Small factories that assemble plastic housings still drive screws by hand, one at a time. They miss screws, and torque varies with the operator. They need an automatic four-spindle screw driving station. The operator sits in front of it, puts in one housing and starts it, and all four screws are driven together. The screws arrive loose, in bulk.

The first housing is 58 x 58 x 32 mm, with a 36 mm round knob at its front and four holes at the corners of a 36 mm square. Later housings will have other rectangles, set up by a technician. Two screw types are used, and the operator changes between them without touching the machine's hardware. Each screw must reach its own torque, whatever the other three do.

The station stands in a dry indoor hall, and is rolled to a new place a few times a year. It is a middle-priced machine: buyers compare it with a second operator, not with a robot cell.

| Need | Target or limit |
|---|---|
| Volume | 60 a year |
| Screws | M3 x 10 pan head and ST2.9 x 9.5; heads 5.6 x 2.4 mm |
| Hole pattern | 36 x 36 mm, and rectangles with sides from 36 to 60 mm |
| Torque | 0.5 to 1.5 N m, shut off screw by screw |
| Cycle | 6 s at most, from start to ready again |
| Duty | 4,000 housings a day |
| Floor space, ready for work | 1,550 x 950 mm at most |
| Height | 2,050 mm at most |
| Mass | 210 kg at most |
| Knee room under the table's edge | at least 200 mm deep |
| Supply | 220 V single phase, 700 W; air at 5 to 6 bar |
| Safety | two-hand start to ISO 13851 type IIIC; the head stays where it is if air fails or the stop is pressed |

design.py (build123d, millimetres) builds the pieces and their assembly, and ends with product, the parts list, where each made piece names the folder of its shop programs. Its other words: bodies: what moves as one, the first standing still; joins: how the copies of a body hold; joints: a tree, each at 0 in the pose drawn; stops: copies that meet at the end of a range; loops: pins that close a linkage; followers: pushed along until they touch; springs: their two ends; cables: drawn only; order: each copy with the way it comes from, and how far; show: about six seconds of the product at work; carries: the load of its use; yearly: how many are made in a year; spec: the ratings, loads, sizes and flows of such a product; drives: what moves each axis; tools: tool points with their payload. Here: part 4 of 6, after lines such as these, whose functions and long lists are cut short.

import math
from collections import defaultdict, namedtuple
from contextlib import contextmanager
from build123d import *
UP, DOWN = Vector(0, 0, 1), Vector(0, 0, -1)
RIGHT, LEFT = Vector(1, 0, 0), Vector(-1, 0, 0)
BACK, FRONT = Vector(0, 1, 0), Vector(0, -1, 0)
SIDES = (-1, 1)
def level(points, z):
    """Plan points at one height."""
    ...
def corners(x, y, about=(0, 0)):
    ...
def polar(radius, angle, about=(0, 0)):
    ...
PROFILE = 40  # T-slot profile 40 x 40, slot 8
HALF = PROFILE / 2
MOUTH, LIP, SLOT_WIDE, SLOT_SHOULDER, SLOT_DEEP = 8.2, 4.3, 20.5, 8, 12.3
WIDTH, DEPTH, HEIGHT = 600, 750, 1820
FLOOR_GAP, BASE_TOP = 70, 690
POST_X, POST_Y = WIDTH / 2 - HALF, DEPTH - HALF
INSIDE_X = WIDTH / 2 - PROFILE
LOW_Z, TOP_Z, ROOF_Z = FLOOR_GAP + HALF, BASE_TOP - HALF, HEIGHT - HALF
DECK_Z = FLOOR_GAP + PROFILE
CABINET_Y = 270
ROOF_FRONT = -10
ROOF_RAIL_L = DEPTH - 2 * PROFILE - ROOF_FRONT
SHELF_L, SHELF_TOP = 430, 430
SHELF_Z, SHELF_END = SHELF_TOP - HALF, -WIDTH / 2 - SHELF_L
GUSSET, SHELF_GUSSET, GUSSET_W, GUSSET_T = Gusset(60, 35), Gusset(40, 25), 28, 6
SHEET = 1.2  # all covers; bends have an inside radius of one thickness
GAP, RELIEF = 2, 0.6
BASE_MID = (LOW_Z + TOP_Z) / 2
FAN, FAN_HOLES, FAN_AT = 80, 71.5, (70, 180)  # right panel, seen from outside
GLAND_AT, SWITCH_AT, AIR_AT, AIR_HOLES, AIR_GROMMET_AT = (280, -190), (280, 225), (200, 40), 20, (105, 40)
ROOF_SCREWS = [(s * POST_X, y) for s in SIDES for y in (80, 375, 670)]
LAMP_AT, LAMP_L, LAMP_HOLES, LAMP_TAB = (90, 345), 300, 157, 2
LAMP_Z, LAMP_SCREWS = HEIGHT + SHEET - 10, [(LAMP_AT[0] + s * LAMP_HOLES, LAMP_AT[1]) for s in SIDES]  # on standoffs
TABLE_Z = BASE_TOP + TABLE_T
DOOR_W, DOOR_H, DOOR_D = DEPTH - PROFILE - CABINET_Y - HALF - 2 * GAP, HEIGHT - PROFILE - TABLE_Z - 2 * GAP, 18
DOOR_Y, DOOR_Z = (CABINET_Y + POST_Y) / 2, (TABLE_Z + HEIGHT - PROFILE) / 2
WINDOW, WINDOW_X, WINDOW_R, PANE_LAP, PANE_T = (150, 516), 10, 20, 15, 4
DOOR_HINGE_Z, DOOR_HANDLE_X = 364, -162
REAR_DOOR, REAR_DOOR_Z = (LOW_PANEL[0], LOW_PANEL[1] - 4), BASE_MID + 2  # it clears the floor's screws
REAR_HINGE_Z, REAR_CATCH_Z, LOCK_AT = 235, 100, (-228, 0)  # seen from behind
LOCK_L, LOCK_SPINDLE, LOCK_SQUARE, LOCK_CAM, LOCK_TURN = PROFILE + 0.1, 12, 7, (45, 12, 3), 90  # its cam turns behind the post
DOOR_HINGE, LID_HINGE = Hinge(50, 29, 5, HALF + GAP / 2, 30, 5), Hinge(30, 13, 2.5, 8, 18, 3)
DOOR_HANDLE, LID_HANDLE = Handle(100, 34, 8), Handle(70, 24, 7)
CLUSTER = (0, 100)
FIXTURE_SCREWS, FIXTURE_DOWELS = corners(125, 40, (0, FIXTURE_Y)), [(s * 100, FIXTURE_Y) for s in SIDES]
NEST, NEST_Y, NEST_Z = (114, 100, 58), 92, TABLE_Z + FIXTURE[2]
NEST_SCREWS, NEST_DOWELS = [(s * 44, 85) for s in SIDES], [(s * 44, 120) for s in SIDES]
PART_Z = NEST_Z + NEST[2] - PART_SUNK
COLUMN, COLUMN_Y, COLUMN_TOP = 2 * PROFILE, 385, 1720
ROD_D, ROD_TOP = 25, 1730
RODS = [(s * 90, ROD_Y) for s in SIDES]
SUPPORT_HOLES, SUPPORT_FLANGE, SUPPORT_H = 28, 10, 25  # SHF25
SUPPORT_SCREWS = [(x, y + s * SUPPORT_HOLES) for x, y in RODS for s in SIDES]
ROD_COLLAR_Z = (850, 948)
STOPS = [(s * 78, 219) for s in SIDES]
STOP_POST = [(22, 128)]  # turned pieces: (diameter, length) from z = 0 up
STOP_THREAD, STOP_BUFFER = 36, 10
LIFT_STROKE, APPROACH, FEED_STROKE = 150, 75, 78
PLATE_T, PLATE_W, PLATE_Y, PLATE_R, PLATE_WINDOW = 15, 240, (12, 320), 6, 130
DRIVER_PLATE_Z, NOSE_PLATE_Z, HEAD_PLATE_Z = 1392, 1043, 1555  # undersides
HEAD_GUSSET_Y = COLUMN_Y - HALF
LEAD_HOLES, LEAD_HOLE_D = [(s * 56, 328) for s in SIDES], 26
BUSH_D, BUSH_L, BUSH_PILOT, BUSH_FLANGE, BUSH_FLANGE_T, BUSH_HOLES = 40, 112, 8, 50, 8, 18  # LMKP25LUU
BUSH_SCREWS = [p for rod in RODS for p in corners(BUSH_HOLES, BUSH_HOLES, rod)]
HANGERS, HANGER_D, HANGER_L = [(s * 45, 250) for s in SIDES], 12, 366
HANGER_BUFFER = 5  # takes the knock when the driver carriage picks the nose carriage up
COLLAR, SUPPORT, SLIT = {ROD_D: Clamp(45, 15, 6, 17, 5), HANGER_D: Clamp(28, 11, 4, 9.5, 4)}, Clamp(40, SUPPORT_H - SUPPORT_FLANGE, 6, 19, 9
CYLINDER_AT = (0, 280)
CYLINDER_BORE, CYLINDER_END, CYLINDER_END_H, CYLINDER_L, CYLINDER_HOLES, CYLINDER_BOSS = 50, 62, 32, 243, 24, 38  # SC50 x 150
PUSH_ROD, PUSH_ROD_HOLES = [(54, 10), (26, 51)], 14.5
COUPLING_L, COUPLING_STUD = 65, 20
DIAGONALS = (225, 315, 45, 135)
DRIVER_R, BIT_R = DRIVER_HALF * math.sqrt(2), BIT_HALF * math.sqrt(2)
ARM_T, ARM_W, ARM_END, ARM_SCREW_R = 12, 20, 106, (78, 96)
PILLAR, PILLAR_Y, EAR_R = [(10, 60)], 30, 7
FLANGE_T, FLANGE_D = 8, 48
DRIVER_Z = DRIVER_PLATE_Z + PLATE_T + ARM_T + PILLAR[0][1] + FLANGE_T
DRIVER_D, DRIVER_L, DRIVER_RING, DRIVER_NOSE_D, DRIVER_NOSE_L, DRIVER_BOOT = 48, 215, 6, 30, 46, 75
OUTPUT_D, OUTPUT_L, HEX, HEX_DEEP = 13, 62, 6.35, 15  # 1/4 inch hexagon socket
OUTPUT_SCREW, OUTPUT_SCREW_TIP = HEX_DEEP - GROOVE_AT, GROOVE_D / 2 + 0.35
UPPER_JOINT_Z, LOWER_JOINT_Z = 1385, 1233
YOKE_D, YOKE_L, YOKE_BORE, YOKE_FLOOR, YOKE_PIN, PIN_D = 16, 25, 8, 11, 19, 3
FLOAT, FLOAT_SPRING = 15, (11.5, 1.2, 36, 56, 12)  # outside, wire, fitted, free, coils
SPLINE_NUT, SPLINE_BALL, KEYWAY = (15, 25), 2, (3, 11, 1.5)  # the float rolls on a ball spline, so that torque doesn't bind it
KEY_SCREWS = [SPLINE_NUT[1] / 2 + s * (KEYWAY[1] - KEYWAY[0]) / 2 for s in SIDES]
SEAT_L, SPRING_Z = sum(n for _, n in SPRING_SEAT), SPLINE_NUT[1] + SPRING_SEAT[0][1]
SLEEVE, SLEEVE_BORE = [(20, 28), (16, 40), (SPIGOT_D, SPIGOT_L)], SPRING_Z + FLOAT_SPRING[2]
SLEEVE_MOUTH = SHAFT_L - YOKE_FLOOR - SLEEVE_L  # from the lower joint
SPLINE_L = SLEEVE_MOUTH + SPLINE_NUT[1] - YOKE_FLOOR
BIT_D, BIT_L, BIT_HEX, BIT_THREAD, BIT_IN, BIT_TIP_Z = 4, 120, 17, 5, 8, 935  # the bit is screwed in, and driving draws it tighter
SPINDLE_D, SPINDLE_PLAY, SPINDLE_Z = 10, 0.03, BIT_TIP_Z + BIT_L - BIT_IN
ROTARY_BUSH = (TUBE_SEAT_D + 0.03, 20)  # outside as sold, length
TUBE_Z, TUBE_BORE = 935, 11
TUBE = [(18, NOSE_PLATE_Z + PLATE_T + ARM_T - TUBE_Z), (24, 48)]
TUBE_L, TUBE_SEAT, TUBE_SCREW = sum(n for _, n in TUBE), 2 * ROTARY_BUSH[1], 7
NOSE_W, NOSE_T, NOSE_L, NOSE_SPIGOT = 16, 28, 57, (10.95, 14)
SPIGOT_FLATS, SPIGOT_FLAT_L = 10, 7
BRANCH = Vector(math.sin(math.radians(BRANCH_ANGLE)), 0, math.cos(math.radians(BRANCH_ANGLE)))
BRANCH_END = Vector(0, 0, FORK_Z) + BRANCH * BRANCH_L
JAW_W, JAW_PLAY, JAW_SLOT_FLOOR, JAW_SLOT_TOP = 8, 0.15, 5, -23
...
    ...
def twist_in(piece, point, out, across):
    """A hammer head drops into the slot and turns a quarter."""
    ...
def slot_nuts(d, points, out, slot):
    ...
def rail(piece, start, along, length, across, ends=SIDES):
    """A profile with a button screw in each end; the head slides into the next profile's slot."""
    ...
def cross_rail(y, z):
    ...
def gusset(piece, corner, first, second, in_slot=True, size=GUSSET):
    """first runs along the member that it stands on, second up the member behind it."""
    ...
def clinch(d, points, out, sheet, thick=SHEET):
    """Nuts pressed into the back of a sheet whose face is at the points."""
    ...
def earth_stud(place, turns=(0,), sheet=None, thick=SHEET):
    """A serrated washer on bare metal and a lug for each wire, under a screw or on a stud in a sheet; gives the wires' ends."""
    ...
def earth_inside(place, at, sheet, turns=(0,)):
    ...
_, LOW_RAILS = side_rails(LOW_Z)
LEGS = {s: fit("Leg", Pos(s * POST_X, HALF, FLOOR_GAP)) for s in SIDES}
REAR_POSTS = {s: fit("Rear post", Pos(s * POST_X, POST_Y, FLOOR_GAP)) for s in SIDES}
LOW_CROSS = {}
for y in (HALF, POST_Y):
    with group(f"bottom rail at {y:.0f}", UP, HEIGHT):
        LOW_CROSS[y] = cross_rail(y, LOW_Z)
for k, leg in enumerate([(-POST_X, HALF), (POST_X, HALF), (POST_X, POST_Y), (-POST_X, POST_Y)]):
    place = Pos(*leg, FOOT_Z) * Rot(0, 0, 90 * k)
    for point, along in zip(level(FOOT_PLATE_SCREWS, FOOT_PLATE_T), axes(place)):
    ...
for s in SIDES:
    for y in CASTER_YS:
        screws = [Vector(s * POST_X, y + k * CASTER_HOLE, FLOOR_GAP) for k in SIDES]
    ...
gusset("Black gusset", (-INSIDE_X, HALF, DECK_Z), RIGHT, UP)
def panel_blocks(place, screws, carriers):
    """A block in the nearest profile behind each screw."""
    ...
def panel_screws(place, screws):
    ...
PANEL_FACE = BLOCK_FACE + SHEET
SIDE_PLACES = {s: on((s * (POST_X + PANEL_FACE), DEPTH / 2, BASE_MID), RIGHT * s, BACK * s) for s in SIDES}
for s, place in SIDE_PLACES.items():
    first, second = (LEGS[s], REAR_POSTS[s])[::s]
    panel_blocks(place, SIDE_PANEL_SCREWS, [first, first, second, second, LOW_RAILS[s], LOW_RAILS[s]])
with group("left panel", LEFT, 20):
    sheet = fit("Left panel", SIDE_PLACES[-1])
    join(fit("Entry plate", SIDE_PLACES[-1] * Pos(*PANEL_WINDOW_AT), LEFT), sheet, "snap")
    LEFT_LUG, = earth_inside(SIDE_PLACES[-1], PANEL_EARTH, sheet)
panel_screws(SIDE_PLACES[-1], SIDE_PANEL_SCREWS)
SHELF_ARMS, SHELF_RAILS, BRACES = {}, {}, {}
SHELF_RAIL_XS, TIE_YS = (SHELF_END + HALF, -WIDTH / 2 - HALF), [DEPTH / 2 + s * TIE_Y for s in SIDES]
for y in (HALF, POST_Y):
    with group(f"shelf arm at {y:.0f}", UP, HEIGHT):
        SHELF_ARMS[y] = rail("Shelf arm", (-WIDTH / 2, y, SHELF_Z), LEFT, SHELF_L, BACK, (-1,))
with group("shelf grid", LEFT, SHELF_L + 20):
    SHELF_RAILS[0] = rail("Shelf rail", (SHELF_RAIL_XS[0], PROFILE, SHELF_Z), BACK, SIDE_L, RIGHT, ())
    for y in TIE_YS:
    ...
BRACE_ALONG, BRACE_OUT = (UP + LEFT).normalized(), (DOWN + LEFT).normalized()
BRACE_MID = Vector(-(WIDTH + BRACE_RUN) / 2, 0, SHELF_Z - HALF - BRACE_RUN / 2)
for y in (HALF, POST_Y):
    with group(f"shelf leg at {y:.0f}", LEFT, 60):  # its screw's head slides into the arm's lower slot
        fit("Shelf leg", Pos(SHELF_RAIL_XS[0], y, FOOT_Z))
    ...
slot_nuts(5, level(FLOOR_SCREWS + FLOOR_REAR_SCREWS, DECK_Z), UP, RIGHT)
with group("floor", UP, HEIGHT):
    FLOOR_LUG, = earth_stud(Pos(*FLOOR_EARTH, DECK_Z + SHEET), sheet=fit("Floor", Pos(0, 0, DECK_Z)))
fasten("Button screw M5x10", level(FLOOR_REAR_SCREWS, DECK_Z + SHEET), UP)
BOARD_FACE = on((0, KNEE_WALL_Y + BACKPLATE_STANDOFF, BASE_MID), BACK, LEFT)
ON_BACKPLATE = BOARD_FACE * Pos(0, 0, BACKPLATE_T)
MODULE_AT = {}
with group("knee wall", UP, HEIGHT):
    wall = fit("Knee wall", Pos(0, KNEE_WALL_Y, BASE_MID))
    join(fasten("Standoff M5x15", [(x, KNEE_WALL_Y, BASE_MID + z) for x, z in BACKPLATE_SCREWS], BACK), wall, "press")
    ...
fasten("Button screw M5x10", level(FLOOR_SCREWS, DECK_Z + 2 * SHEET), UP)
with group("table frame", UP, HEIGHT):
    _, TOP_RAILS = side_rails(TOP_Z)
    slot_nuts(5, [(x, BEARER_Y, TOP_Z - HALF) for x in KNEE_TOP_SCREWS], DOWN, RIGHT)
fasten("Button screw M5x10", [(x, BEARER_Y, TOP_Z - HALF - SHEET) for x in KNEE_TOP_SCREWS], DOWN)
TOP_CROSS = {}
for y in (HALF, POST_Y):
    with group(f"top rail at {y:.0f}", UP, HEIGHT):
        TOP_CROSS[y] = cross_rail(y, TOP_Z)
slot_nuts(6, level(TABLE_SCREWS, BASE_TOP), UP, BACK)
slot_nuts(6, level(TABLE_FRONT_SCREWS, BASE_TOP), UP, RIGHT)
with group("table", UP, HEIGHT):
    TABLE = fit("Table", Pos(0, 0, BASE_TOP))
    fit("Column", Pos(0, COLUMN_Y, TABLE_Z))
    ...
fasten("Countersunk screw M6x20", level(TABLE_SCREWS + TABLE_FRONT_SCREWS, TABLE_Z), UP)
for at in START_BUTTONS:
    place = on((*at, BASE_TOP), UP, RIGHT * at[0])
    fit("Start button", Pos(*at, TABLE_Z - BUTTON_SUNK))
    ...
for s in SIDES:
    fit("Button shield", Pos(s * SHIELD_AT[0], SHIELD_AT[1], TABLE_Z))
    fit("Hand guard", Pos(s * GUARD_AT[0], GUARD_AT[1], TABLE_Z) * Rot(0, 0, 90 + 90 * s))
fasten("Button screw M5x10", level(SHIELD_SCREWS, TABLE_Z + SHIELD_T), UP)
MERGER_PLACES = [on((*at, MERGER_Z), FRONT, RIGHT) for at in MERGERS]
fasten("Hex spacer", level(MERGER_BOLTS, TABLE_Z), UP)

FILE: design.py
for k, place in enumerate(MERGER_PLACES, 1):
    with group(f"merger {k}", UP, 80):
        fit("Merger", place)
        for piece, points, out in (("Funnel fitting", MERGER_OUTLETS, UP), ("Hose fitting", MERGER_INLETS, DOWN), ("Hose fitting", MERGER_BRANCHES, MERGER_BRANCH), ("Hex spacer", RING_SENSOR_BOLTS, UP)):
            fasten(piece, [spot(place, p) for p in points], spot(place, out) - place.position)
        step([stand("Ring sensor", place * Pos(p + UP * HEX_SPACER[1])) for p in MERGER_OUTLETS], FRONT)
        fasten("Cap screw M5x20", [spot(place, p + UP * (HEX_SPACER[1] + RING_SENSOR_T)) for p in RING_SENSOR_BOLTS], FRONT)
fasten("Cap screw M5x50", level(MERGER_BOLTS, MERGER_Z + MERGER_Y[1]), UP)
fit("Lift valves", Pos(*LIFT_VALVES_AT, TABLE_Z))
fasten("Cap screw M5x25", level(LIFT_VALVE_BOLTS, TABLE_Z + 14), UP)
TABLE_LUG, TABLE_LUG_ON = earth_stud(Pos(*TABLE_EARTH, TABLE_Z), (0, 180))  # the frame is earthed through the table's toothed hammer nuts
RACK_PLACE = Pos(*RACK_AT, TABLE_Z)
with group("driver supplies", UP, 400):
    fit("Rack side", RACK_PLACE)
    step([stand("Driver supply", RACK_PLACE * Pos(0, 0, z)) for z in SUPPLY_ZS], FRONT, 200)
    fit("Rack side", RACK_PLACE * Rot(0, 0, 180), LEFT)
    for s in SIDES:
        fasten("Button screw M4x8", [spot(RACK_PLACE, (s * (RACK[0] / 2 + SHEET), 0, z)) for z in SUPPLY_ZS], RIGHT * s)
fasten("Button screw M5x10", level(RACK_BOLTS, TABLE_Z + SHEET), UP)

# ---------------------------------------------------------------- fixture
join(fasten("Dowel 6x20", level(FIXTURE_DOWELS, TABLE_Z - 10), UP), TABLE, "press")
plate = fit("Fixture plate", Pos(0, 0, TABLE_Z))
fasten("Cap screw M6x25", level(FIXTURE_SCREWS, NEST_Z), UP)
join(fasten("Dowel 6x20", level(NEST_DOWELS, NEST_Z - 10), UP), plate, "press")
NEST_COPY = fit("Nest", Pos(0, 0, NEST_Z))
NEST_SEAT = NEST_Z + NEST[2] - NEST_SCREW_SUNK
fasten("Washer M6", level(NEST_SCREWS, NEST_SEAT), UP)
fasten("Cap screw M6x40", level(NEST_SCREWS, NEST_SEAT + WASHER_T), UP)
PART_SENSOR_AT = Vector(0, NEST_Y + NEST[1] / 2, NEST_Z + PART_SENSOR_Z)
fasten("Part sensor", [PART_SENSOR_AT], BACK, 30)
join(fit("Workpiece", Pos(*CLUSTER, PART_Z)), NEST_COPY, "rests")


# ---------------------------------------------------------------- guides and stops
def clamp(piece, sizes, place, way, travel, high=None):
    """A slit collar or support, with the screw that draws it shut."""
    name = fit(piece, place, way, travel)
    fasten(f"Cap screw M{sizes.screw}x{ {4: 12, 6: 16}[sizes.screw] }", [spot(place, clamp_seat(sizes, high or sizes.wide))], -axes(place)[1], 25)
    return name


STOP_POST_TOP = TABLE_Z + STOP_POST[0][1]
fasten("Nut M12", level(STOPS, STOP_POST_TOP), UP)
BUFFERS = []
for at in STOPS:
    bolt, buffer = fit_unit(["Stop bolt", "Stop buffer"], Pos(*at, STOP_TOP - STOP_BUFFER))
    join(buffer, bolt, "glue")  # bonded by its maker
    BUFFERS.append(buffer)
GUIDE_RODS = []
for x, y in RODS:
    support = clamp("Rod support", SUPPORT, on((x, y, TABLE_Z), UP, RIGHT * x), UP, 80, SUPPORT_H)
    fasten("Cap screw M6x20", [(x, y + s * SUPPORT_HOLES, TABLE_Z + SUPPORT_FLANGE) for s in SIDES], UP)
    GUIDE_RODS.append(fit("Guide rod", Pos(x, y, TABLE_Z)))
    join([support, *[clamp("Rod collar", COLLAR[ROD_D], on((x, y, z), UP, RIGHT * x), UP, ROD_TOP - z + 20) for z in ROD_COLLAR_Z]], GUIDE_RODS[-1], "clamp")


def radial(angle):
    return Vector(*polar(1, angle))


def clamp_arm(angle, z, swings=False):
    """The inner screw of an arm that swings goes through a slot in the plate, to a nut."""
    inner, outer = (Vector(*polar(r, angle, CLUSTER), z) for r in ARM_SCREW_R)
    fasten("Washer M6", [inner, outer], UP, 20)
    fasten("Cap screw M6x25", [outer + UP * WASHER_T], UP, 35)
    fasten("Cap screw M6x40" if swings else "Cap screw M6x25", [inner + UP * WASHER_T], UP, 45 if swings else 35)
    if swings:
        fasten("Washer M6", [inner + DOWN * (ARM_T + PLATE_T)], DOWN, 20)
        fasten("Nut M6", [inner + DOWN * (ARM_T + PLATE_T + WASHER_T)], DOWN, 20)


def hanger_collars(z):
    return [clamp("Hanger collar", COLLAR[HANGER_D], on((x, y, z), UP, BACK * x), UP, 150) for x, y in HANGERS]


def bushings(z, way):
    step([stand("Ball bushing", on((*at, z), way, RIGHT)) for at in RODS], way)
    fasten("Cap screw M5x20", level(BUSH_SCREWS, z + way.Z * BUSH_FLANGE_T), way)


# ---------------------------------------------------------------- nose carriage
NOSE_ARM_Z, DRIVER_ARM_Z = NOSE_PLATE_Z + PLATE_T, DRIVER_PLATE_Z + PLATE_T
NOSE_PLACES = [on((*polar(BIT_R, a, CLUSTER), TUBE_Z), UP, RIGHT * radial(a).X) for a in DIAGONALS]
with moving("nose carriage"), group("nose carriage", UP, ROD_TOP - NOSE_PLATE_Z + 20):
    NOSE_PLATE = fit("Nose plate", Pos(0, 0, NOSE_PLATE_Z))
    bushings(NOSE_ARM_Z, UP)
    HANGER_RODS = step([stand("Hanger", Pos(*at, NOSE_ARM_Z)) for at in HANGERS], UP)
    fasten("Cap screw M6x25", level(HANGERS, NOSE_PLATE_Z), DOWN)
    LOWER_COLLARS = hanger_collars(DRIVER_PLATE_Z - FEED_STROKE - COLLAR[HANGER_D].wide)
    for k, (angle, place) in enumerate(zip(DIAGONALS, NOSE_PLACES), 1):
        with group(f"nose {k}", UP, 260):
            outward = BACK * math.copysign(1, radial(angle).Y)
            tube = fit("Guide tube", on(place.position, UP, UP.cross(outward)))
            for n in (2, 1):
                join(fit("Rotary bushing", place * Pos(0, 0, TUBE_L - n * ROTARY_BUSH[1])), tube, "press")
            arm = on((*polar(BIT_R, angle, CLUSTER), NOSE_ARM_Z), UP, radial(angle))
            fit("Tube arm", arm, DOWN, 160)
            fasten("Set screw M4x6", [spot(arm, (0, -TUBE[0][0] / 2 - 6, ARM_T / 2))], -axes(arm)[1], 15)
            nose = fit("Nose", place, DOWN)
            fasten("Set screw M3x4", [place.position + UP * TUBE_SCREW + outward * (SPIGOT_FLATS / 2 + 4)], outward, 15)
            fasten("Hose fitting", [spot(place, BRANCH_END)], spot(place, BRANCH) - place.position, 20)
            for letter, turn in (("a", 0), ("b", 180)):
                seat, body = place * Rot(0, 0, turn), f"jaw {k}{letter}"
                across, out, _ = axes(seat)
                ends = [spot(seat, (0, JAW_SLOT_FLOOR - JAW_SPRING_SEAT + n, JAW_SPRING_Z)) for n in (0, JAW_SPRING[2])]
                spring = fit("Jaw spring", on(ends[0], out), out, 20)
                jaw = fit("Jaw", seat, out, 25, body)
                join(fit("Jaw pin", on(spot(seat, (-NOSE_W / 2, *JAW_PIN)), across), across, 25), nose, "press")
                joint(body, "hinge", "nose carriage", body, spot(seat, (0, *JAW_PIN)), across, [0, round(JAW_SWING, 1)], [[jaw, nose]] * 2)
                SPRINGS.append({"copy": spring, "from": ["nose carriage", ends[0]], "to": [body, ends[1]]})
        clamp_arm(angle, NOSE_ARM_Z + ARM_T, swings=True)

# ---------------------------------------------------------------- driver carriage and cylinder
with moving("driver carriage"):
    with group("driver carriage", UP, ROD_TOP - DRIVER_PLATE_Z + BUSH_L + 20):
        DRIVER_PLATE = fit("Driver plate", Pos(0, 0, DRIVER_PLATE_Z))
        bushings(DRIVER_PLATE_Z, DOWN)
        fit("Push rod", Pos(*CYLINDER_AT, DRIVER_ARM_Z))
        fasten("Cap screw M6x20", level(PUSH_ROD_SCREWS, DRIVER_ARM_Z + PUSH_ROD[0][1]), UP)
        fit("Floating joint", Pos(*CYLINDER_AT, DRIVER_ARM_Z + PUSH_ROD_L))
with moving("nose carriage"):
    HANGER_BUFFERS = fasten("Hanger buffer", level(HANGERS, DRIVER_ARM_Z), UP)
    UPPER_COLLARS = hanger_collars(DRIVER_ARM_Z + HANGER_BUFFER)
for hanger, buffer, *collars in zip(HANGER_RODS, HANGER_BUFFERS, LOWER_COLLARS, UPPER_COLLARS):
    join(collars, hanger, "clamp")
    join(buffer, hanger, "press")
HEAD_TOP = HEAD_PLATE_Z + PLATE_T
with group("head plate", UP, ROD_TOP - HEAD_PLATE_Z + 60):
    plate = fit("Head plate", Pos(0, 0, HEAD_PLATE_Z))
    join(fasten("Head grommet", level(LEAD_HOLES, HEAD_TOP), UP), plate, "snap")
    for rod, (x, y) in zip(GUIDE_RODS, RODS):
        join(clamp("Rod support", SUPPORT, on((x, y, HEAD_PLATE_Z), DOWN, RIGHT * x), DOWN, 80, SUPPORT_H), rod, "clamp")
    fasten("Cap screw M6x20", level(SUPPORT_SCREWS, HEAD_PLATE_Z - SUPPORT_FLANGE), DOWN)
for s in SIDES:
    gusset("Gusset", (s * COLUMN / 2, HEAD_GUSSET_Y, HEAD_TOP), RIGHT * s, UP, False)
CYLINDER = Pos(*CYLINDER_AT, HEAD_TOP)
with group("cylinder", UP, 260):
    head, barrel, cap, piston = step([*[stand(f"Cylinder {part}", CYLINDER) for part in ("head", "barrel", "cap")], stand("Piston rod", CYLINDER, "driver carriage")], UP)
    fit("Rod nut", Pos(*CYLINDER_AT, DRIVER_ARM_Z + PUSH_ROD_L + COUPLING_L), DOWN, 40, "driver carriage")
fasten("Cap screw M6x25", level(CYLINDER_SCREWS, HEAD_PLATE_Z), DOWN, 30)
PORTS = [spot(CYLINDER, (CYLINDER_END / 2, 0, z)) for z in (CYLINDER_END_H / 2, CYLINDER_L - CYLINDER_END_H / 2)]
fit("Check valve", on(PORTS[0], RIGHT, UP), RIGHT, 11)
fit("Check valve", on(PORTS[1], RIGHT, BACK + DOWN), RIGHT, 30)
REED_AT = [spot(CYLINDER, (-CYLINDER_HOLES, CYLINDER_HOLES, z)) for z in (CYLINDER_END_H + 6, CYLINDER_L - CYLINDER_END_H - 30)]
for point in REED_AT:
    join(fit("Reed switch", on(point, UP, radial(135)), radial(135), 20), barrel, "snap")
joint("lift", "slide", "frame", "driver carriage", (*CYLINDER_AT, DRIVER_PLATE_Z), DOWN, [0, LIFT_STROKE], [[piston, cap], [piston, head]])
joint("bit feed", "slide", "driver carriage", "nose carriage", (*HANGERS[0], DRIVER_PLATE_Z), UP, [0, FEED_STROKE], [[HANGER_BUFFERS[0], DRIVER_PLATE], [LOWER_COLLARS[0], DRIVER_PLATE]])
FOLLOWERS.append({"joint": "bit feed", "between": [NOSE_PLATE, BUFFERS[0]], "toward": -1})
DRIVES.append({"joint": "lift", "by": [barrel, piston], "rated": 820, "peak": 990, "speed": 200, "brake": True})  # lifting, at 5 and 6 bar; the brake is a pilot check valve on each port

# ---------------------------------------------------------------- spindles: driver, stub, joint, sprung shaft, joint, spindle, bit
DRIVER_TOPS, BIT_TIPS = [], []


def pin_yoke(yoke, place):
    way = axes(place)[1]
    join(fit("Spring pin 3x16", on(spot(place, (0, -YOKE_D / 2, YOKE_PIN)), way), way, 20, next(b for b in BODIES if yoke in BODIES[b])), yoke, "press")


for k, angle in enumerate(DIAGONALS, 1):
    out, side = radial(angle), radial(angle + 90)
    upper, lower = Vector(*polar(DRIVER_R, angle, CLUSTER), UPPER_JOINT_Z), Vector(*polar(BIT_R, angle, CLUSTER), LOWER_JOINT_Z)
    along = (upper - lower).normalized()
    normal = side.cross(along)
    output, top_cross, sleeve, plunger, low_cross, spindle = (f"{name} {k}" for name in ("output", "upper cross", "sleeve", "plunger", "lower cross", "spindle"))
    mouth = lower + along * SLEEVE_MOUTH
    with group(f"shaft {k}", UP, 520):
        shaft = on(lower + along * YOKE_FLOOR, along, normal)
        nut, _ = step([stand("Spline nut", on(mouth, along, normal), sleeve), stand("Spline shaft", shaft, plunger)], along)
        spring_seat = fit("Spring seat", shaft * Pos(0, 0, SPLINE_L), along, 30, plunger)
        seat_screw = fit("Cap screw M4x30", shaft * Pos(0, 0, SPLINE_L + SEAT_L), along, 40, plunger)
        spring = fit("Float spring", on(mouth + along * SPRING_Z, along), along, 40, sleeve)
        sleeve_copy = fit("Sleeve", on(mouth, along, normal), along, 80, sleeve)
        keyed = normal.cross(along)
        fasten("Set screw M3x4", [mouth + along * z + keyed * (SPLINE_NUT[0] / 2 - KEYWAY[2] + 4) for z in KEY_SCREWS], keyed, 15, sleeve)
        for centre, way, inner_body, cross_body, outer_body in ((upper, 1, sleeve, top_cross, output), (lower, -1, plunger, low_cross, spindle)):
            inner_place, outer_place = on(centre, along * -way, normal), on(centre, UP * way, side)
            inner, _, outer = step([stand("Joint yoke", inner_place, inner_body), stand("Joint cross", on(centre, along, side), cross_body), stand("Joint yoke", outer_place, outer_body)], along * way, 30)
            pin_yoke(inner, inner_place)
            if way > 0:
                fit("Drive stub", on(upper + UP * YOKE_FLOOR, UP, side), UP, 30, output)
            else:
                fit("Spindle", on((lower.X, lower.Y, SPINDLE_Z), UP, side), DOWN, 30, spindle)
            pin_yoke(outer, outer_place)
        BIT_TIPS.append(Vector(lower.X, lower.Y, BIT_TIP_Z))
        fit("Bit", on(BIT_TIPS[-1], UP, side), DOWN, 30, spindle)
    arm = on((upper.X, upper.Y, DRIVER_ARM_Z), UP, out)
    with moving("driver carriage"):
        with group(f"driver arm {k}", UP, 120):
            fit("Driver arm", arm)
            fasten("Pillar", [spot(arm, p) for p in level(PILLARS, ARM_T)], UP)
            fasten("Countersunk screw M5x20", [spot(arm, p) for p in PILLARS], DOWN)
        clamp_arm(angle, DRIVER_ARM_Z + ARM_T)
        seat = on((upper.X, upper.Y, DRIVER_Z), UP, FRONT)
        with group(f"driver {k}", UP, 330):
            fit("Driver flange", arm * Pos(0, 0, ARM_T + PILLAR[0][1]))
            _, gearcase, _, rotor = step([stand("Driver housing", seat), stand("Driver gearcase", seat), stand("Driver boot", seat * Pos(0, 0, DRIVER_RING + DRIVER_L)),
                                         stand("Driver output", on(seat.position, UP, side), output)], UP)
            fit("Driver nut", seat * Pos(0, 0, -FLANGE_T), DOWN)
        fasten("Button screw M5x16", [spot(arm, p) for p in level(PILLARS, DRIVER_Z - DRIVER_ARM_Z)], UP, 25)
    fasten("Set screw M3x3", [seat.position + UP * (OUTPUT_SCREW - OUTPUT_L) + out * (OUTPUT_SCREW_TIP + 3)], out, 10, output)
    DRIVER_TOPS.append(seat.position + UP * (DRIVER_RING + DRIVER_L + DRIVER_BOOT))
    joint(f"driver {k}", "hinge", "driver carriage", output, upper, DOWN)
    joint(f"upper joint {k}a", "hinge", output, top_cross, upper, side)
    joint(f"upper joint {k}b", "hinge", top_cross, sleeve, upper, normal)
    joint(f"float {k}", "slide", sleeve, plunger, mouth, along, [0, FLOAT], [[spring_seat, nut], [seat_screw, sleeve_copy]])
    joint(f"lower joint {k}a", "hinge", plunger, low_cross, lower, normal)
    joint(f"lower joint {k}b", "hinge", low_cross, spindle, lower, side)
    for n in (0.5, 1.5):
        LOOPS.append({"between": ["nose carriage", spindle], "type": "slot", "at": Vector(lower.X, lower.Y, TUBE_Z + TUBE_L - n * ROTARY_BUSH[1]), "axis": RIGHT, "along": UP})
    FOLLOWERS.append({"joint": f"float {k}", "between": [spring_seat, nut], "toward": -1})
    SPRINGS.append({"copy": spring, "from": [sleeve, mouth + along * SLEEVE_BORE], "to": [plunger, mouth + along * SPRING_Z]})
    DRIVES.append({"joint": f"driver {k}", "by": [gearcase, rotor], "rated": 2, "peak": 2, "speed": 6000})  # the highest torque setting, and the idle speed

# ---------------------------------------------------------------- feeders
ESCAPEMENTS = [Pos(ESCAPEMENT_X, y, ESCAPEMENT_Z) for y in TRACK_YS]
GATE_SEAT, MOTOR_SEAT = on((BODY_X[1], *GATE_AXIS), RIGHT, UP), on((SHUTTLE_AXIS[0], MOTOR_Y, SHUTTLE_AXIS[1]), FRONT, UP)
THROTTLE_SEATS = [GATE_SEAT * on(mouth, RIGHT, BACK) for mouth in GATE_PORTS]


def fit_gate(body, place, shuttle):
    seat = place * GATE_SEAT
    fit("Gate", place, DOWN, body=body)
    fit("Nut M4", place * on((GATE_X[1], *GATE_AXIS), RIGHT), DOWN, 30, body)
    barrel, rod = step([stand("Gate cylinder", seat), stand("Gate rod", seat, body)], RIGHT, 40)
    step([stand("Gate throttle", place * throttle) for throttle in THROTTLE_SEATS], UP, 30)
    joint(body, "slide", "frame", body, seat.position, LEFT, [0, GATE_STROKE], [[rod, barrel]] * 2, after={shuttle: SHUTTLE_STROKE})
    DRIVES.append({"joint": body, "by": [barrel, rod], "rated": 33, "peak": 40, "speed": 100})  # pulling, at 5 and 6 bar


def fit_shuttle(body, place, housing):
    seat = place * MOTOR_SEAT
    with group(body, FRONT, 100):
        motor, screw = step([stand("Shuttle motor", seat), stand("Lead screw", seat, body)], FRONT)
        nut = fit("Nut M4", place * on((SHUTTLE_AXIS[0], SHUTTLE_Y[0], SHUTTLE_AXIS[1]), FRONT), BACK, 30, body)
        fit("Motor plate", place, BACK, 30)
        fasten("Countersunk screw M3x8", [spot(place, (x, BODY_Y[0], z)) for x, z in MOTOR_SCREWS], BACK, 20)
        shuttle = fit("Shuttle", place, BACK, 30, body)
    fasten("Cap screw M4x12", [spot(place, (x, MOTOR_Y, z)) for x, z in MOTOR_PLATE_SCREWS], FRONT, 25)
    joint(body, "slide", "frame", body, seat.position, BACK, [0, SHUTTLE_STROKE], [[nut, motor], [shuttle, housing]])
    DRIVES.append({"joint": body, "by": [motor, screw], "rated": 40, "peak": 80, "speed": 60})


slot_nuts(6, level(FEEDER_DECK_SCREWS, SHELF_TOP), UP, RIGHT)
with group("feeders", UP, 300):
    fit("Feeder deck", Pos(FEEDER_DECK_X, DEPTH / 2, SHELF_TOP))
    for y in TRACK_YS:
        step([stand("Bowl drive", Pos(BOWL_X, y - BOWL_TRACK, FEEDER_Z)), stand("Bowl", Pos(BOWL_X, y - BOWL_TRACK, FEEDER_Z + BOWL_FLOOR))], UP, 160)
        fit("Vibrator", Pos(ESCAPEMENT_X + VIBRATOR_X, y + TRACK_SCREWS[0][1], FEEDER_Z), UP, 160)
    fasten("Stand", level(STAND_BOLTS, FEEDER_Z), UP, 160)
    fasten("Spring washer M6", level(BOWL_BOLTS + VIBRATOR_BOLTS + STAND_BOLTS, SHELF_TOP), DOWN)
    fasten("Cap screw M6x16", level(BOWL_BOLTS + VIBRATOR_BOLTS + STAND_BOLTS, SHELF_TOP - WASHER_T), DOWN)
    fasten("Shim", level(STAND_BOLTS, FEEDER_Z + STAND[0][1]), UP)
    DECK_LUG, DECK_LUG_ON = earth_stud(Pos(*DECK_EARTH, FEEDER_Z), (90, 180))
    fit("Feeder valves", Pos(*FEEDER_VALVES_AT, FEEDER_Z), UP, 160)
    fasten("Cap screw M5x20", level(FEEDER_VALVE_BOLTS, FEEDER_Z + 14), UP)
    FLAP_CATCH = fit("Flap catch", Pos(SHELF_END, DEPTH / 2, FEEDER_Z), LEFT)
    fasten("Button screw M4x8", level(FLAP_CATCH_SCREWS, FEEDER_Z + 4), UP, 20)
    for k, place in enumerate(ESCAPEMENTS, 1):
        fit("Track", place)
        fit("Track cover", place * Pos(0, 0, TRACK_LEDGE))
        fasten("Serrated washer", [spot(place, p) for p in level(TRACK_SCREWS, TRACK_LEDGE + SHEET)], UP)
        fasten("Cap screw M4x30", [spot(place, p) for p in level(TRACK_SCREWS, TRACK_LEDGE + SHEET + LOCK_WASHER_T)], UP)
        with group(f"escapement {k}", RIGHT, 140):
            housing = fit("Escapement body", place)
            fit_gate(f"gate {k}", place, f"shuttle {k}")
            fit("Escapement bed", place, DOWN)
            fasten("Cap screw M5x45", [spot(place, p) for p in level(BODY_SCREWS, BODY_H)], UP)
            fasten("Funnel fitting", [spot(place, p) for p in level(DROPS, -BED_H)], DOWN)
            fit_shuttle(f"shuttle {k}", place, housing)
            fasten("Pocket sensor", [spot(place, (0, 0, BODY_H))], UP)
            fasten("Blow fitting", [spot(place, (DROP_X, BLOW_Y, BODY_H))], UP)
            join(fasten("Set screw M6x6", [spot(place, (DROP_X, BODY_Y[1], GALLERY_Z))], BACK), housing, "glue")  # plugs the air gallery, with thread sealant
        fasten("Cap screw M6x30", [spot(place, p) for p in STAND_AT], UP)
fasten("Button screw M6x16", level(FEEDER_DECK_SCREWS, FEEDER_Z), UP)  # low heads, for a hose passes over one


# ---------------------------------------------------------------- feeder box
def hinge_points(hinge, places, side):
    return [spot(place, p) for place in places for p in hinge_screws(hinge, side)]


def hang(name, hinge, places, body, screw):
    """Hinges whose wings are on the body; it opens until the leaves meet."""
    _, axis, out = axes(places[0])
    pairs = [step([stand(f"{name} hinge leaf", place), stand(f"{name} hinge wing", place, body)], out, 30) for place in places]
    for side, carrier in ((-1, None), (1, body)):
        fasten(screw, [p + out * hinge.thick for p in hinge_points(hinge, places, side)], out, 30, carrier)
    return spot(places[0], (0, 0, hinge.thick)), -axis, pairs[0]


def handle(name, size, place):
    out = axes(place)[2]
    fit(name, place, out)
    fasten("Button screw M4x8", [spot(place, (0, s * size.span / 2, -SHEET)) for s in SIDES], -out, 15)


BOX = Pos(BOX_AT)
LID_PLACES = [BOX * on((LID_X, s * (BOX_HALF + SHEET), BOX_H), UP, LEFT * s) for s in SIDES]
LID_HINGES = [[place * on((s * LID_HINGE_X, 0, 0), FRONT, UP) for s in SIDES] for place in LID_PLACES]
FLAP_PLACE = BOX * on((-SHEET, 0, FLAP_Z), LEFT, FRONT)
FLAP_HINGES = [FLAP_PLACE * on((s * FLAP_HINGE_Y, 0, 0), UP, FRONT) for s in SIDES]
BOX_SCREWS = [*[([(x, s * BOX_HALF, HALF) for x in BOX_SIDE_SCREWS], BACK * s) for s in SIDES], ([(0, y, HALF) for y in BOX_END_SCREWS], LEFT)]
for points, out in BOX_SCREWS:
    slot_nuts(5, [BOX_AT + p for p in points], out, out.cross(UP))
with group("feeder box", UP, 320):
    shell = fit("Box shell", BOX)
    wall = fit("Box inner wall", BOX, RIGHT)
    join(wall, shell, "weld")  # spot welds
    BOX_LUG, = earth_inside(BOX * on((BOX_L, 0, 0), RIGHT, BACK), BOX_EARTH, wall)
    for places in (*LID_HINGES, FLAP_HINGES):
        clinch(3, hinge_points(LID_HINGE, places, -1), axes(places[0])[2], shell)
    with moving("flap"), group("flap", LEFT, 40):
        flap = fit("Flap", FLAP_PLACE)
        clinch(3, hinge_points(LID_HINGE, FLAP_HINGES, 1), LEFT, flap)
        handle("Lid handle", LID_HANDLE, FLAP_PLACE * Pos(0, FLAP_HANDLE_Z - FLAP_Z) * Rot(0, 0, 90))
    at, axis, leaves = hang("Lid", LID_HINGE, FLAP_HINGES, "flap", "Countersunk screw M3x6")
    joint("flap", "hinge", "frame", "flap", at, axis, [0, 180], [[flap, FLAP_CATCH], leaves], holds_by="hand")  # a magnet keeps it shut
    for name, place, hinges in zip(("front lid", "rear lid"), LID_PLACES, LID_HINGES):
        with moving(name), group(name, UP, 60):
            lid = fit("Lid", place)
            clinch(3, hinge_points(LID_HINGE, hinges, 1), axes(hinges[0])[2], lid)
            handle("Lid handle", LID_HANDLE, place * Pos(0, LID_HANDLE_Y, LID_TOP) * Rot(0, 0, 90))
        at, axis, leaves = hang("Lid", LID_HINGE, hinges, name, "Countersunk screw M3x6")
        joint(name, "hinge", "frame", name, at, axis, [0, 180], [[lid, shell], leaves], holds_by="hand")
for points, out in BOX_SCREWS:
    fasten("Black screw M5x10", [BOX_AT + p + out * SHEET for p in points], out, 25)

# ---------------------------------------------------------------- roof
ROOF_FRONT_Y = ROOF_FRONT + HALF
with group("roof rear rail", UP, 80):
    ROOF_REAR = cross_rail(POST_Y, ROOF_Z)
with group("roof", UP, 80):
    ROOF_FACE = cross_rail(ROOF_FRONT_Y, ROOF_Z)
    ROOF_RAILS = {}
    for s in SIDES:
        place = Pos(s * POST_X, ROOF_FRONT_Y, HEIGHT - ROOF_CORNER_L) * Rot(0, 0, 45 + 45 * s)
        corner = fit("Roof corner", place)
        with group(f"roof rail {s}", UP, 80):
            ROOF_RAILS[s] = rail("Roof rail", (s * POST_X, ROOF_FRONT + PROFILE, ROOF_Z), BACK, ROOF_RAIL_L, LEFT)
        join(fit("Corner cap", place, DOWN), corner, "press")
fasten("Cap screw M8x50", level(POST_SCREWS, HEIGHT - SLOT_DEEP), UP, 80)
slot_nuts(5, level(ROOF_SCREWS, HEIGHT), UP, BACK)
with group("roof panel", UP, 80):
    sheet = fit("Roof panel", Pos(0, 0, HEIGHT))
    join(fasten("Standoff M3x10", level(LAMP_SCREWS, HEIGHT + SHEET), DOWN), sheet, "press")
    fit("Lamp", Pos(*LAMP_AT, LAMP_Z), DOWN)
    fasten("Button screw M3x6", level(LAMP_SCREWS, LAMP_Z - LAMP_TAB), DOWN)
fasten("Button screw M5x10", level(ROOF_SCREWS, HEIGHT + SHEET), UP)


# ---------------------------------------------------------------- screen and its arm
def pivot(bolt, at, above, below):
    """A bolt and a lock nut squeeze the links, so that the arm stays where it is put."""
    fasten("Washer M8", [(*at, ARM_Z + above)], UP, 30)
    fasten(bolt, [(*at, ARM_Z + above + WASHER_T)], UP, above + below + 30)
    fasten("Washer M8", [(*at, ARM_Z - below)], DOWN, 30)
    fasten("Lock nut M8", [(*at, ARM_Z - below - WASHER_T)], DOWN, 30)


def control(pieces, place):
    out = axes(place)[2]
    fit_unit(pieces, place, out)
    fit("Ring nut M22", place * Pos(0, 0, -SHEET) * Rot(180, 0, 0), -out)


SCREEN = Pos(*WRIST, SCREEN_Z) * Rot(0, 0, SCREEN_ANGLE)
SCREEN_BACK = SCREEN * on((0, -BRACKET_REACH, 0), BACK, LEFT)
SCREEN_FRONT = SCREEN * on((0, -BRACKET_REACH - SCREEN_BOX[2], 0), FRONT, RIGHT)
CONDUIT_GLAND = SCREEN_BACK * on((CONDUIT_X, SCREEN_BOX[1] / 2, -SCREEN_BOX[2] / 2), BACK, RIGHT)
TO_VIEWER, ARM_HALF = axes(SCREEN_FRONT)[2], ARM_FOOT[2] / 2 + LINK
slot_nuts(6, [(INSIDE_X, CABINET_Y, ARM_Z + z) for z in ARM_FOOT_SCREWS], LEFT, UP)
with group("screen arm", FRONT, 350):
    arm_foot = fit("Arm foot", Pos(*SHOULDER, ARM_Z))
    with moving("upper arm"):
        upper_link = Pos(*SHOULDER, ARM_Z) * Rot(0, 0, UPPER_LINK_ANGLE)
        links = [fit("Upper link", upper_link * Pos(0, 0, s * (ARM_FOOT[2] + LINK) / 2), UP * s) for s in SIDES]
        spacers = [fit("Elbow spacer", upper_link * on((UPPER_LINK_L, 0, s * LINK / 2), UP * s, LEFT), RIGHT) for s in SIDES]
        fore_link = fit("Fore link", Pos(*ELBOW, ARM_Z), RIGHT, body="forearm")
        for s, upper in zip(SIDES, links):
            stop_pins = [fit(pin, upper_link * on((x, 0, s * (high / 2 - STOP_PIN_IN)), UP * s), UP * s, 60) for pin, x, high in zip(("Shoulder pin", "Elbow pin"), STOP_PIN_XS, (ARM_FOOT[2], LINK))]
            join(stop_pins, upper, "press")
        for at in (SHOULDER, ELBOW):
            pivot("Cap screw M8x120", at, ARM_HALF, ARM_HALF)
fasten("Cap screw M6x30", [(INSIDE_X - ARM_FOOT[0], CABINET_Y, ARM_Z + z) for z in ARM_FOOT_SCREWS], LEFT, 40)
with moving("screen"), group("screen", TO_VIEWER, 120):
    box = fit("Screen box", SCREEN_BACK)
    join(fit("Screen backing", SCREEN_BACK * Pos(0, 0, -SHEET), TO_VIEWER, 120), box, "weld")  # spot welds
    with group("screen frame", TO_VIEWER, 80):
        frame = fit("Screen frame", SCREEN_FRONT * Pos(0, 0, -SHEET))
        clinch(4, [spot(SCREEN_FRONT, p) for p in level(SCREEN_DOOR_SCREWS, -SHEET)], TO_VIEWER, frame)
    join(frame, box, "weld")  # stitched round the rim
    bracket = fit("Screen bracket", SCREEN * Pos(0, 0, ARM_Z - SCREEN_Z), -TO_VIEWER)
    fasten("Button screw M6x16", [spot(SCREEN_BACK, (x, ARM_Z - SCREEN_Z, -SHEET - SCREEN_BACKING_T)) for x in BRACKET_SCREWS], TO_VIEWER)
    fit("Conduit gland", CONDUIT_GLAND)
    STEPS[-1].append({"put": [stand("Ring nut M25", CONDUIT_GLAND * Pos(0, 0, -SHEET) * Rot(180, 0, 0))], "path": [DOWN * 60, TO_VIEWER * 120]})
    with group("screen door", TO_VIEWER, 80):
        fit("Screen door", SCREEN_FRONT)
        join(*fit_unit(["Touch glass", "Touch panel"], SCREEN_FRONT, TO_VIEWER), "glue")
        step([stand("Panel clamp", SCREEN_FRONT * Rot(0, 0, turn)) for turn in (0, 180)], -TO_VIEWER)
        fasten("Button screw M4x8", [spot(SCREEN_FRONT, p) for p in level(PANEL_SCREWS, -PANEL_DEEP - SHEET)], -TO_VIEWER)
        for pieces, at in ((["Buzzer"], BUZZER_AT), (["Pilot lamp"], PILOT_AT), (["Reset button"], RESET_AT), (["Stop button", "Stop knob"], STOP_BUTTON_AT)):
            control(pieces, SCREEN_FRONT * Pos(*at))
    fasten("Button screw M4x8", [spot(SCREEN_FRONT, p) for p in SCREEN_DOOR_SCREWS], TO_VIEWER)
with moving("screen"):
    pivot("Cap screw M8x50", WRIST, BRACKET_H / 2, LINK / 2)
joint("screen shoulder", "hinge", "frame", "upper arm", (*SHOULDER, ARM_Z), UP, list(SHOULDER_RANGE), [[stop_pins[0], arm_foot]] * 2, holds_by=[links[1], arm_foot])
joint("screen elbow", "hinge", "upper arm", "forearm", (*ELBOW, ARM_Z), UP, list(ELBOW_RANGE), [[stop_pins[1], fore_link]] * 2, holds_by=[spacers[0], fore_link])
joint("screen wrist", "hinge", "forearm", "screen", (*WRIST, ARM_Z), UP, [-2.6, 192.6], [[box, fore_link]] * 2, holds_by=[bracket, fore_link])

# ---------------------------------------------------------------- slot strips: (profile, middle of its face, outward, along, spans)
HINGE_ZS = [DOOR_Z + s * DOOR_HINGE_Z for s in SIDES]
ABOVE_HINGES = [(HINGE_ZS[0] + 29, HINGE_ZS[1] - 29), (HINGE_ZS[1] + 25, HEIGHT)]
BRACED = (SHELF_Z - HALF - 170, SHELF_Z - HALF - SHELF_GUSSET.leg)
CROSS_SPAN, SIDE_SPAN, SHELF_SPAN = (-INSIDE_X, INSIDE_X), (PROFILE, DEPTH - PROFILE), (SHELF_END, -WIDTH / 2)
BESIDE_BOX = [(PROFILE, PROFILE + 84), (DEPTH - PROFILE - 84, DEPTH - PROFILE)]

STRIPS = [
    *[(LEGS[s], (s * POST_X, 0, 0), FRONT, UP, [(FLOOR_GAP, BASE_TOP)]) for s in SIDES],
    (LEGS[1], (WIDTH / 2, HALF, 0), RIGHT, UP, [(FLOOR_GAP, BASE_TOP)]),
    (LEGS[-1], (-WIDTH / 2, HALF, 0), LEFT, UP, [(FLOOR_GAP, FLOOR_GAP + 44), BRACED, (SHELF_TOP, BASE_TOP)]),
    (LEGS[1], (INSIDE_X, HALF, 0), LEFT, UP, [(DECK_Z, TOP_Z - HALF)]),
    (REAR_POSTS[1], (POST_X, DEPTH, 0), BACK, UP, [(FLOOR_GAP, HEIGHT)]),
    (REAR_POSTS[-1], (-POST_X, DEPTH, 0), BACK, UP, [(FLOOR_GAP, FLOOR_GAP + 44), about(2 * REAR_HINGE_Z - DOOR_HINGE.long, REAR_DOOR_Z), (TOP_Z - HALF, HEIGHT)]),
    (REAR_POSTS[1], (WIDTH / 2, POST_Y, 0), RIGHT, UP, [(FLOOR_GAP, HINGE_ZS[0] - 27), *ABOVE_HINGES]),
    (REAR_POSTS[-1], (-WIDTH / 2, POST_Y, 0), LEFT, UP, [(FLOOR_GAP, FLOOR_GAP + 44), BRACED, (SHELF_TOP, HINGE_ZS[0] - 27), *ABOVE_HINGES]),
    *[(rails[y], (0, y + way.Y * HALF, z), way, RIGHT, [CROSS_SPAN]) for rails, z in ((LOW_CROSS, LOW_Z), (TOP_CROSS, TOP_Z)) for y, way in ((HALF, FRONT), (POST_Y, BACK))],
    (LOW_CROSS[HALF], (0, HALF, DECK_Z), UP, RIGHT, [(GUSSET.leg - INSIDE_X, INSIDE_X)]),
    (ROOF_FACE, (0, ROOF_FRONT, ROOF_Z), FRONT, RIGHT, [CROSS_SPAN]),
    (ROOF_REAR, (0, DEPTH, ROOF_Z), BACK, RIGHT, [CROSS_SPAN]),
    *[(rails[s], (s * WIDTH / 2, 0, z), RIGHT * s, BACK, [SIDE_SPAN]) for rails, z in ((LOW_RAILS, LOW_Z), (TOP_RAILS, TOP_Z)) for s in SIDES],
    *[(ROOF_RAILS[s], (s * WIDTH / 2, 0, ROOF_Z), RIGHT * s, BACK, [(ROOF_FRONT + PROFILE, DEPTH - PROFILE)]) for s in SIDES],
    *[(SHELF_ARMS[y], (0, y + way.Y * HALF, SHELF_Z), way, RIGHT, [SHELF_SPAN]) for y, way in ((HALF, FRONT), (POST_Y, BACK))],
    *[(SHELF_ARMS[y], (0, y, SHELF_TOP), UP, RIGHT, [SHELF_SPAN]) for y in (HALF, POST_Y)],
    *[(SHELF_RAILS[k], (x, 0, SHELF_TOP), UP, BACK, BESIDE_BOX) for k, x in enumerate(SHELF_RAIL_XS)],
    (SHELF_RAILS[0], (SHELF_END, 0, SHELF_Z), LEFT, BACK, BESIDE_BOX),
    *[(BRACES[y], BRACE_MID + BACK * (y + way.Y * HALF), way, BRACE_ALONG, [about(260)]) for y, way in ((HALF, FRONT), (POST_Y, BACK))],
]

STRIP_LENGTHS = {}


def snap_in_strips(rows):
    for profile, face, out, along, spans in rows:
        for start, end in spans:
            name = f"Slot strip {end - start:.0f}"
            STRIP_LENGTHS[name] = end - start
            join(fit(name, on(Vector(face) + along * start, along, out.cross(along)), out, 8), profile, "snap")


snap_in_strips(STRIPS)

# ---------------------------------------------------------------- panels and doors
RIGHT_PLACE, HIGH_PLACE = SIDE_PLACES[1], on((0, POST_Y + PANEL_FACE, (BASE_TOP + HEIGHT - PROFILE) / 2), BACK, LEFT)
panel_blocks(HIGH_PLACE, HIGH_PANEL_SCREWS, [REAR_POSTS[1 if x < 0 else -1] for x, _ in HIGH_PANEL_SCREWS])
with group("upper rear panel", BACK, 80):
    HIGH_LUG, *HIGH_LUGS_ON = earth_inside(HIGH_PLACE, PANEL_EARTH, fit("Upper rear panel", HIGH_PLACE), (90, 0, 180))
panel_screws(HIGH_PLACE, HIGH_PANEL_SCREWS)
CATCH_AT = {s: Vector(s * POST_X, CABINET_Y + HALF, DOOR_Z + 150) for s in SIDES}
DOOR_LUGS = {}
for s, name in zip(SIDES, ("left door", "right door")):
    out = RIGHT * s
    place = on((s * WIDTH / 2, DOOR_Y, DOOR_Z), out, BACK)
    hinges = [on((s * WIDTH / 2, DEPTH - PROFILE - GAP / 2, z), out, FRONT) for z in HINGE_ZS]
    catch = twist_in("Door catch", CATCH_AT[s], BACK, out)
    join(catch, CABINET_POSTS[s], "clamp")
    slot_nuts(5, hinge_points(DOOR_HINGE, hinges, -1), out, UP)
    with moving(name), group(name, out, 80):
        door = fit("Door", place)
        clinch(5, hinge_points(DOOR_HINGE, hinges, 1), out, door)
        DOOR_LUGS[name], = earth_inside(place, (DOOR_W / 2 - DOOR_EARTH, 0), door, [180])
        join(fit("Window", place * Pos(WINDOW_X, 0, -SHEET), -out), door, "glue")  # structural foam tape
        handle("Door handle", DOOR_HANDLE, place * Pos(DOOR_HANDLE_X, 0))
    at, axis, leaves = hang("Door", DOOR_HINGE, hinges, name, "Countersunk screw M5x12")
    joint(name, "hinge", "frame", name, at, axis, [0, 180], [[door, catch], leaves], holds_by="hand")  # a magnet keeps it shut
REAR_PLACE, REAR_CATCH_AT = on((0, DEPTH, REAR_DOOR_Z), BACK, LEFT), Vector(INSIDE_X, POST_Y, REAR_DOOR_Z + REAR_CATCH_Z)
hinges, lock = [on((GAP / 2 - INSIDE_X, DEPTH, REAR_DOOR_Z + s * REAR_HINGE_Z), BACK, RIGHT) for s in SIDES], REAR_PLACE * Pos(*LOCK_AT)
catch = twist_in("Door catch", REAR_CATCH_AT, LEFT, BACK)
join(catch, REAR_POSTS[1], "clamp")
slot_nuts(5, hinge_points(DOOR_HINGE, hinges, -1), BACK, UP)
with moving("rear door"), group("rear door", BACK, 80):
    door = fit("Rear door", REAR_PLACE)
    clinch(5, hinge_points(DOOR_HINGE, hinges, 1), BACK, door)
    REAR_LUG, = earth_inside(REAR_PLACE, (REAR_DOOR[0] / 2 - DOOR_EARTH, 0), door, [180])
    lock_body, lock_spindle = step([stand("Lock body", lock), stand("Lock spindle", lock, "rear lock")], BACK)
    fit("Ring nut M22", lock * Pos(0, 0, -SHEET) * Rot(180, 0, 0), FRONT)
at, axis, leaves = hang("Door", DOOR_HINGE, hinges, "rear door", "Countersunk screw M5x12")
lock_cam = fit("Lock cam", lock, FRONT, 20, "rear lock")
fasten("Button screw M5x10", [spot(lock, (0, 0, -LOCK_L - LOCK_CAM[2]))], FRONT, 20, "rear lock")
joint("rear door", "hinge", "frame", "rear door", at, axis, [0, 180], [[door, catch], leaves], holds_by="hand", after={"rear lock": LOCK_TURN})
joint("rear lock", "hinge", "rear door", "rear lock", lock.position, FRONT, [0, LOCK_TURN], [[lock_cam, lock_body]] * 2, holds_by=[lock_spindle, lock_body])
with group("right panel", RIGHT, 80):
    sheet = fit("Right panel", RIGHT_PLACE)
    RIGHT_LUG, = earth_inside(RIGHT_PLACE, PANEL_EARTH, sheet)
    inside = RIGHT_PLACE * Pos(0, 0, -SHEET)
    fit("Fan", inside * Pos(*FAN_AT) * Rot(180, 0, 0), LEFT)
    fasten("Button screw M4x8", [spot(RIGHT_PLACE, p) for p in corners(FAN_HOLES / 2, FAN_HOLES / 2, FAN_AT)], RIGHT)
    fasten("Cable gland", [spot(RIGHT_PLACE, GLAND_AT)], RIGHT)
    fasten("Ring nut M16", [spot(inside, GLAND_AT)], LEFT)
    control(["Main switch"], RIGHT_PLACE * Pos(*SWITCH_AT))
    fit("Air unit", RIGHT_PLACE * Pos(*AIR_AT), RIGHT)
    fasten("Button screw M5x10", [spot(inside, (AIR_AT[0] + s * AIR_HOLES, AIR_AT[1])) for s in SIDES], LEFT)
    join(fasten("Panel grommet", [spot(RIGHT_PLACE, AIR_GROMMET_AT)], RIGHT), sheet, "snap")
panel_screws(RIGHT_PLACE, SIDE_PANEL_SCREWS)


# ================================================================ leads, tubes and hoses
CABLES, TAKEN = [], defaultdict(int)
LEAD, CONTROL_LEAD, EARTH_LEAD, AIR_TUBE, CLEAR_HOSE = "black rubber", "#7d8085 plastic", "#6f9c2c plastic", "#23262b plastic", "#e4ebee clear plastic"
CORE_D, WIRE_D, SENSOR_D, MAINS_D, LEAD_D, TUBE_D = 2, 3, 3.5, 5.5, 6, 6
CORES = {-1: "#2f4f9c plastic", 1: "#8a4a2a plastic"}  # 0 V and 24 V


def bent(points, radius, body="frame"):
    """A run from corner to corner, bent to the radius at each."""
    points = [Vector(p) for p in points]
    points = [p for p, before in zip(points, [None, *points]) if before is None or (p - before).length > 0.01]
    ways = [(b - a).normalized() for a, b in zip(points, points[1:])]
    run = [(body, points[0], ways[0])]
    for corner, before, after in zip(points[1:], ways, ways[1:]):
        half = math.radians(before.get_angle(after)) / 2
        if half > 0.001:
            reach, crown = radius * math.tan(half), corner + (after - before).normalized() * (radius / math.cos(half) - radius)
            run += [(body, corner - before * reach, before), *[(body, crown, (before + after).normalized())] * (half > 0.45), (body, corner + after * reach, after)]
    return run + [(body, points[-1], ways[-1])]


def through(body, *pairs):
    return [(body, Vector(point), Vector(way).normalized()) for point, way in pairs]


def cable(d, finish, *runs):
    points = [p for run in runs for p in run]
    CABLES.append({"d": d, "finish": finish, "through": [list(p) for p, before in zip(points, [None, *points]) if before is None or (p[1] - before[1]).length > 0.5]})


def lay(d, finish, *points):
    cable(d, finish, bent(points, 4 * d))


def lane(key, pitch, count):
    """Spreads the leads that share a way side by side."""
    TAKEN[key] += 1
    return pitch * ((TAKEN[key] - 1) % count - (count - 1) / 2)


def terminal(module, row):
    """The next free terminal of a module's upper (1) or lower (-1) row."""
    name, x, y = MODULE_AT[module]
    w, h, deep = MODULES[name]
    return spot(ON_BACKPLATE, (x + lane((module, row), TERMINAL_PITCH, int(w // TERMINAL_PITCH)), y + 0.4 * h * row, TERMINAL_Z * deep - TERMINAL_SUNK))


def plug(name):
    return spot(BOARD_FACE, (BOARD_AT[0] + BOARD_PLUGS[name][0], BOARD_AT[1] + BOARD_PLUGS[name][1], 10 + BOARD_T))


def in_duct(finish, start, end, duct=0, over=0):
    """From terminal to terminal through a wiring duct; over lifts its start clear of the module that it crosses."""
    y, z = ON_BACKPLATE.position.Y + 16 + lane(("deep", duct), 5, 3), BASE_MID + DUCT_YS[duct] + lane(("across", duct), 4, 5)
    fronts = [max(p.Y + 22, y + 42) + lift for p, lift in ((start, over), (end, 0))]
    a, b = ([p, Vector(p.X, front, p.Z), Vector(p.X, front, z), Vector(p.X, y, z)] for p, front in zip((start, end), fronts))
    lay(WIRE_D, finish, *a, *b[::-1])


def toward(start, x, y):
    """Straight back from a terminal, then across."""
    return [start, (start.X, y, start.Z), (x, y, start.Z)] if abs(x - start.X) > 50 else [start, (start.X, y - 70, start.Z), (x, y, start.Z)]


def up_to_table(start, way):
    """Through one of the table's grommets; the last point stands straight below it."""
    TAKEN["way", way] += 1
    x, y = polar(11, 36 * TAKEN["way", way], TABLE_WAYS[way])
    return toward(start, x, y), x, y


def to_feeders(start):
    """Through the next free membrane of the entry plate; the last point stands at the plate."""
    y = LEAD_WAY_YS[TAKEN["entry plate"]]
    TAKEN["entry plate"] += 1
    return toward(start, -240, y) + [(-240, y, LEAD_Z)] * (abs(start.Z - LEAD_Z) > 50) + [(-280, y, LEAD_Z)], y, LEAD_Z


PLC, SAFETY, TWO_HAND, BREAKER, FILTER, CONTACTOR, SUPPLY_24, TERMINALS, *FEEDER_CONTROLS = MODULE_AT

# ---------------------------------------------------------------- mains, earth and 24 V
GLAND = spot(RIGHT_PLACE, GLAND_AT)
SWITCH_IN, SWITCH_OUT = (spot(RIGHT_PLACE, (SWITCH_AT[0] - 5 * s, SWITCH_AT[1], -36)) for s in SIDES)
lay(8, LEAD, (GLAND.X + 72, DEPTH + 300, 4), (GLAND.X + 72, GLAND.Y, 4), GLAND + RIGHT * 72, GLAND + LEFT * 8)
lay(MAINS_D, LEAD, GLAND + LEFT * 8, GLAND + LEFT * 90, SWITCH_IN + LEFT * 54, SWITCH_IN)
lay(WIRE_D, EARTH_LEAD, GLAND + LEFT * 9, (EARTH_IN.X, GLAND.Y, GLAND.Z), EARTH_IN + BACK * 150, EARTH_IN)
inlet = terminal(BREAKER, -1)
lay(MAINS_D, LEAD, SWITCH_OUT, (inlet.X - 70, SWITCH_OUT.Y, SWITCH_OUT.Z), (inlet.X - 70, SWITCH_OUT.Y, inlet.Z), inlet + BACK * 120, inlet)
in_duct(LEAD, terminal(BREAKER, 1), terminal(FILTER, 1))
for module in (SUPPLY_24, CONTACTOR):
    in_duct(LEAD, terminal(FILTER, -1), terminal(module, -1), 1)
DRIVER_MAINS = terminal(CONTACTOR, 1)  # the contactor's lower row is always live, its upper row is switched
for module in FEEDER_CONTROLS:
    in_duct(LEAD, terminal(CONTACTOR, 1), terminal(module, -1), 1, over=25)
in_duct(EARTH_LEAD, EARTH_OUT, terminal(TERMINALS, -1), 1)
run, x, y = up_to_table(terminal(TERMINALS, -1), 0)
lay(WIRE_D, EARTH_LEAD, *run, (x, y, TABLE_Z + 50), (TABLE_LUG.X, TABLE_LUG.Y, TABLE_Z + 50), TABLE_LUG)
lay(WIRE_D, EARTH_LEAD, EARTH_SIDE, (EARTH_SIDE.X, RIGHT_LUG.Y, EARTH_SIDE.Z), RIGHT_LUG + LEFT * 40, RIGHT_LUG)  # the panel that carries cord and main switch
for lug, out in ((LEFT_LUG, RIGHT), (FLOOR_LUG, UP)):
    start, clear = terminal(TERMINALS, -1), lug + out * 50
    lay(CORE_D, EARTH_LEAD, start, (start.X, 350, start.Z), (start.X, 350, clear.Z), clear, lug)
lay(CORE_D, EARTH_LEAD, TABLE_LUG_ON, TABLE_LUG_ON + UP * 60, (TABLE_LUG_ON.X, HIGH_LUG.Y - 25, TABLE_Z + 200), (TABLE_LUG_ON.X, HIGH_LUG.Y - 25, HIGH_LUG.Z), HIGH_LUG + FRONT * 25, HIGH_LUG)
for s, (door, lug), end in zip(SIDES, DOOR_LUGS.items(), HIGH_LUGS_ON):  # a hanging loop gives the door its swing
    cable(CORE_D, EARTH_LEAD, through(door, (lug, LEFT * s), (lug + Vector(-20 * s, 0, -25), DOWN)), through("frame", ((s * 200, 690, end.Z - 40), LEFT * s)),
          bent([(s * 120, 700, end.Z), (end.X, 700, end.Z), end], 12))
start = terminal(TERMINALS, -1)
cable(CORE_D, EARTH_LEAD, through("rear door", (REAR_LUG, FRONT), (REAR_LUG + Vector(0, -20, -25), DOWN)), bent([(-200, 660, start.Z), (-200, 600, start.Z), (start.X, 400, start.Z), start], 12))
run, y, z = to_feeders(terminal(TERMINALS, -1))
lay(CORE_D, EARTH_LEAD, *run, (DECK_LUG.X, y, z), (DECK_LUG.X, DECK_LUG.Y, z), DECK_LUG)
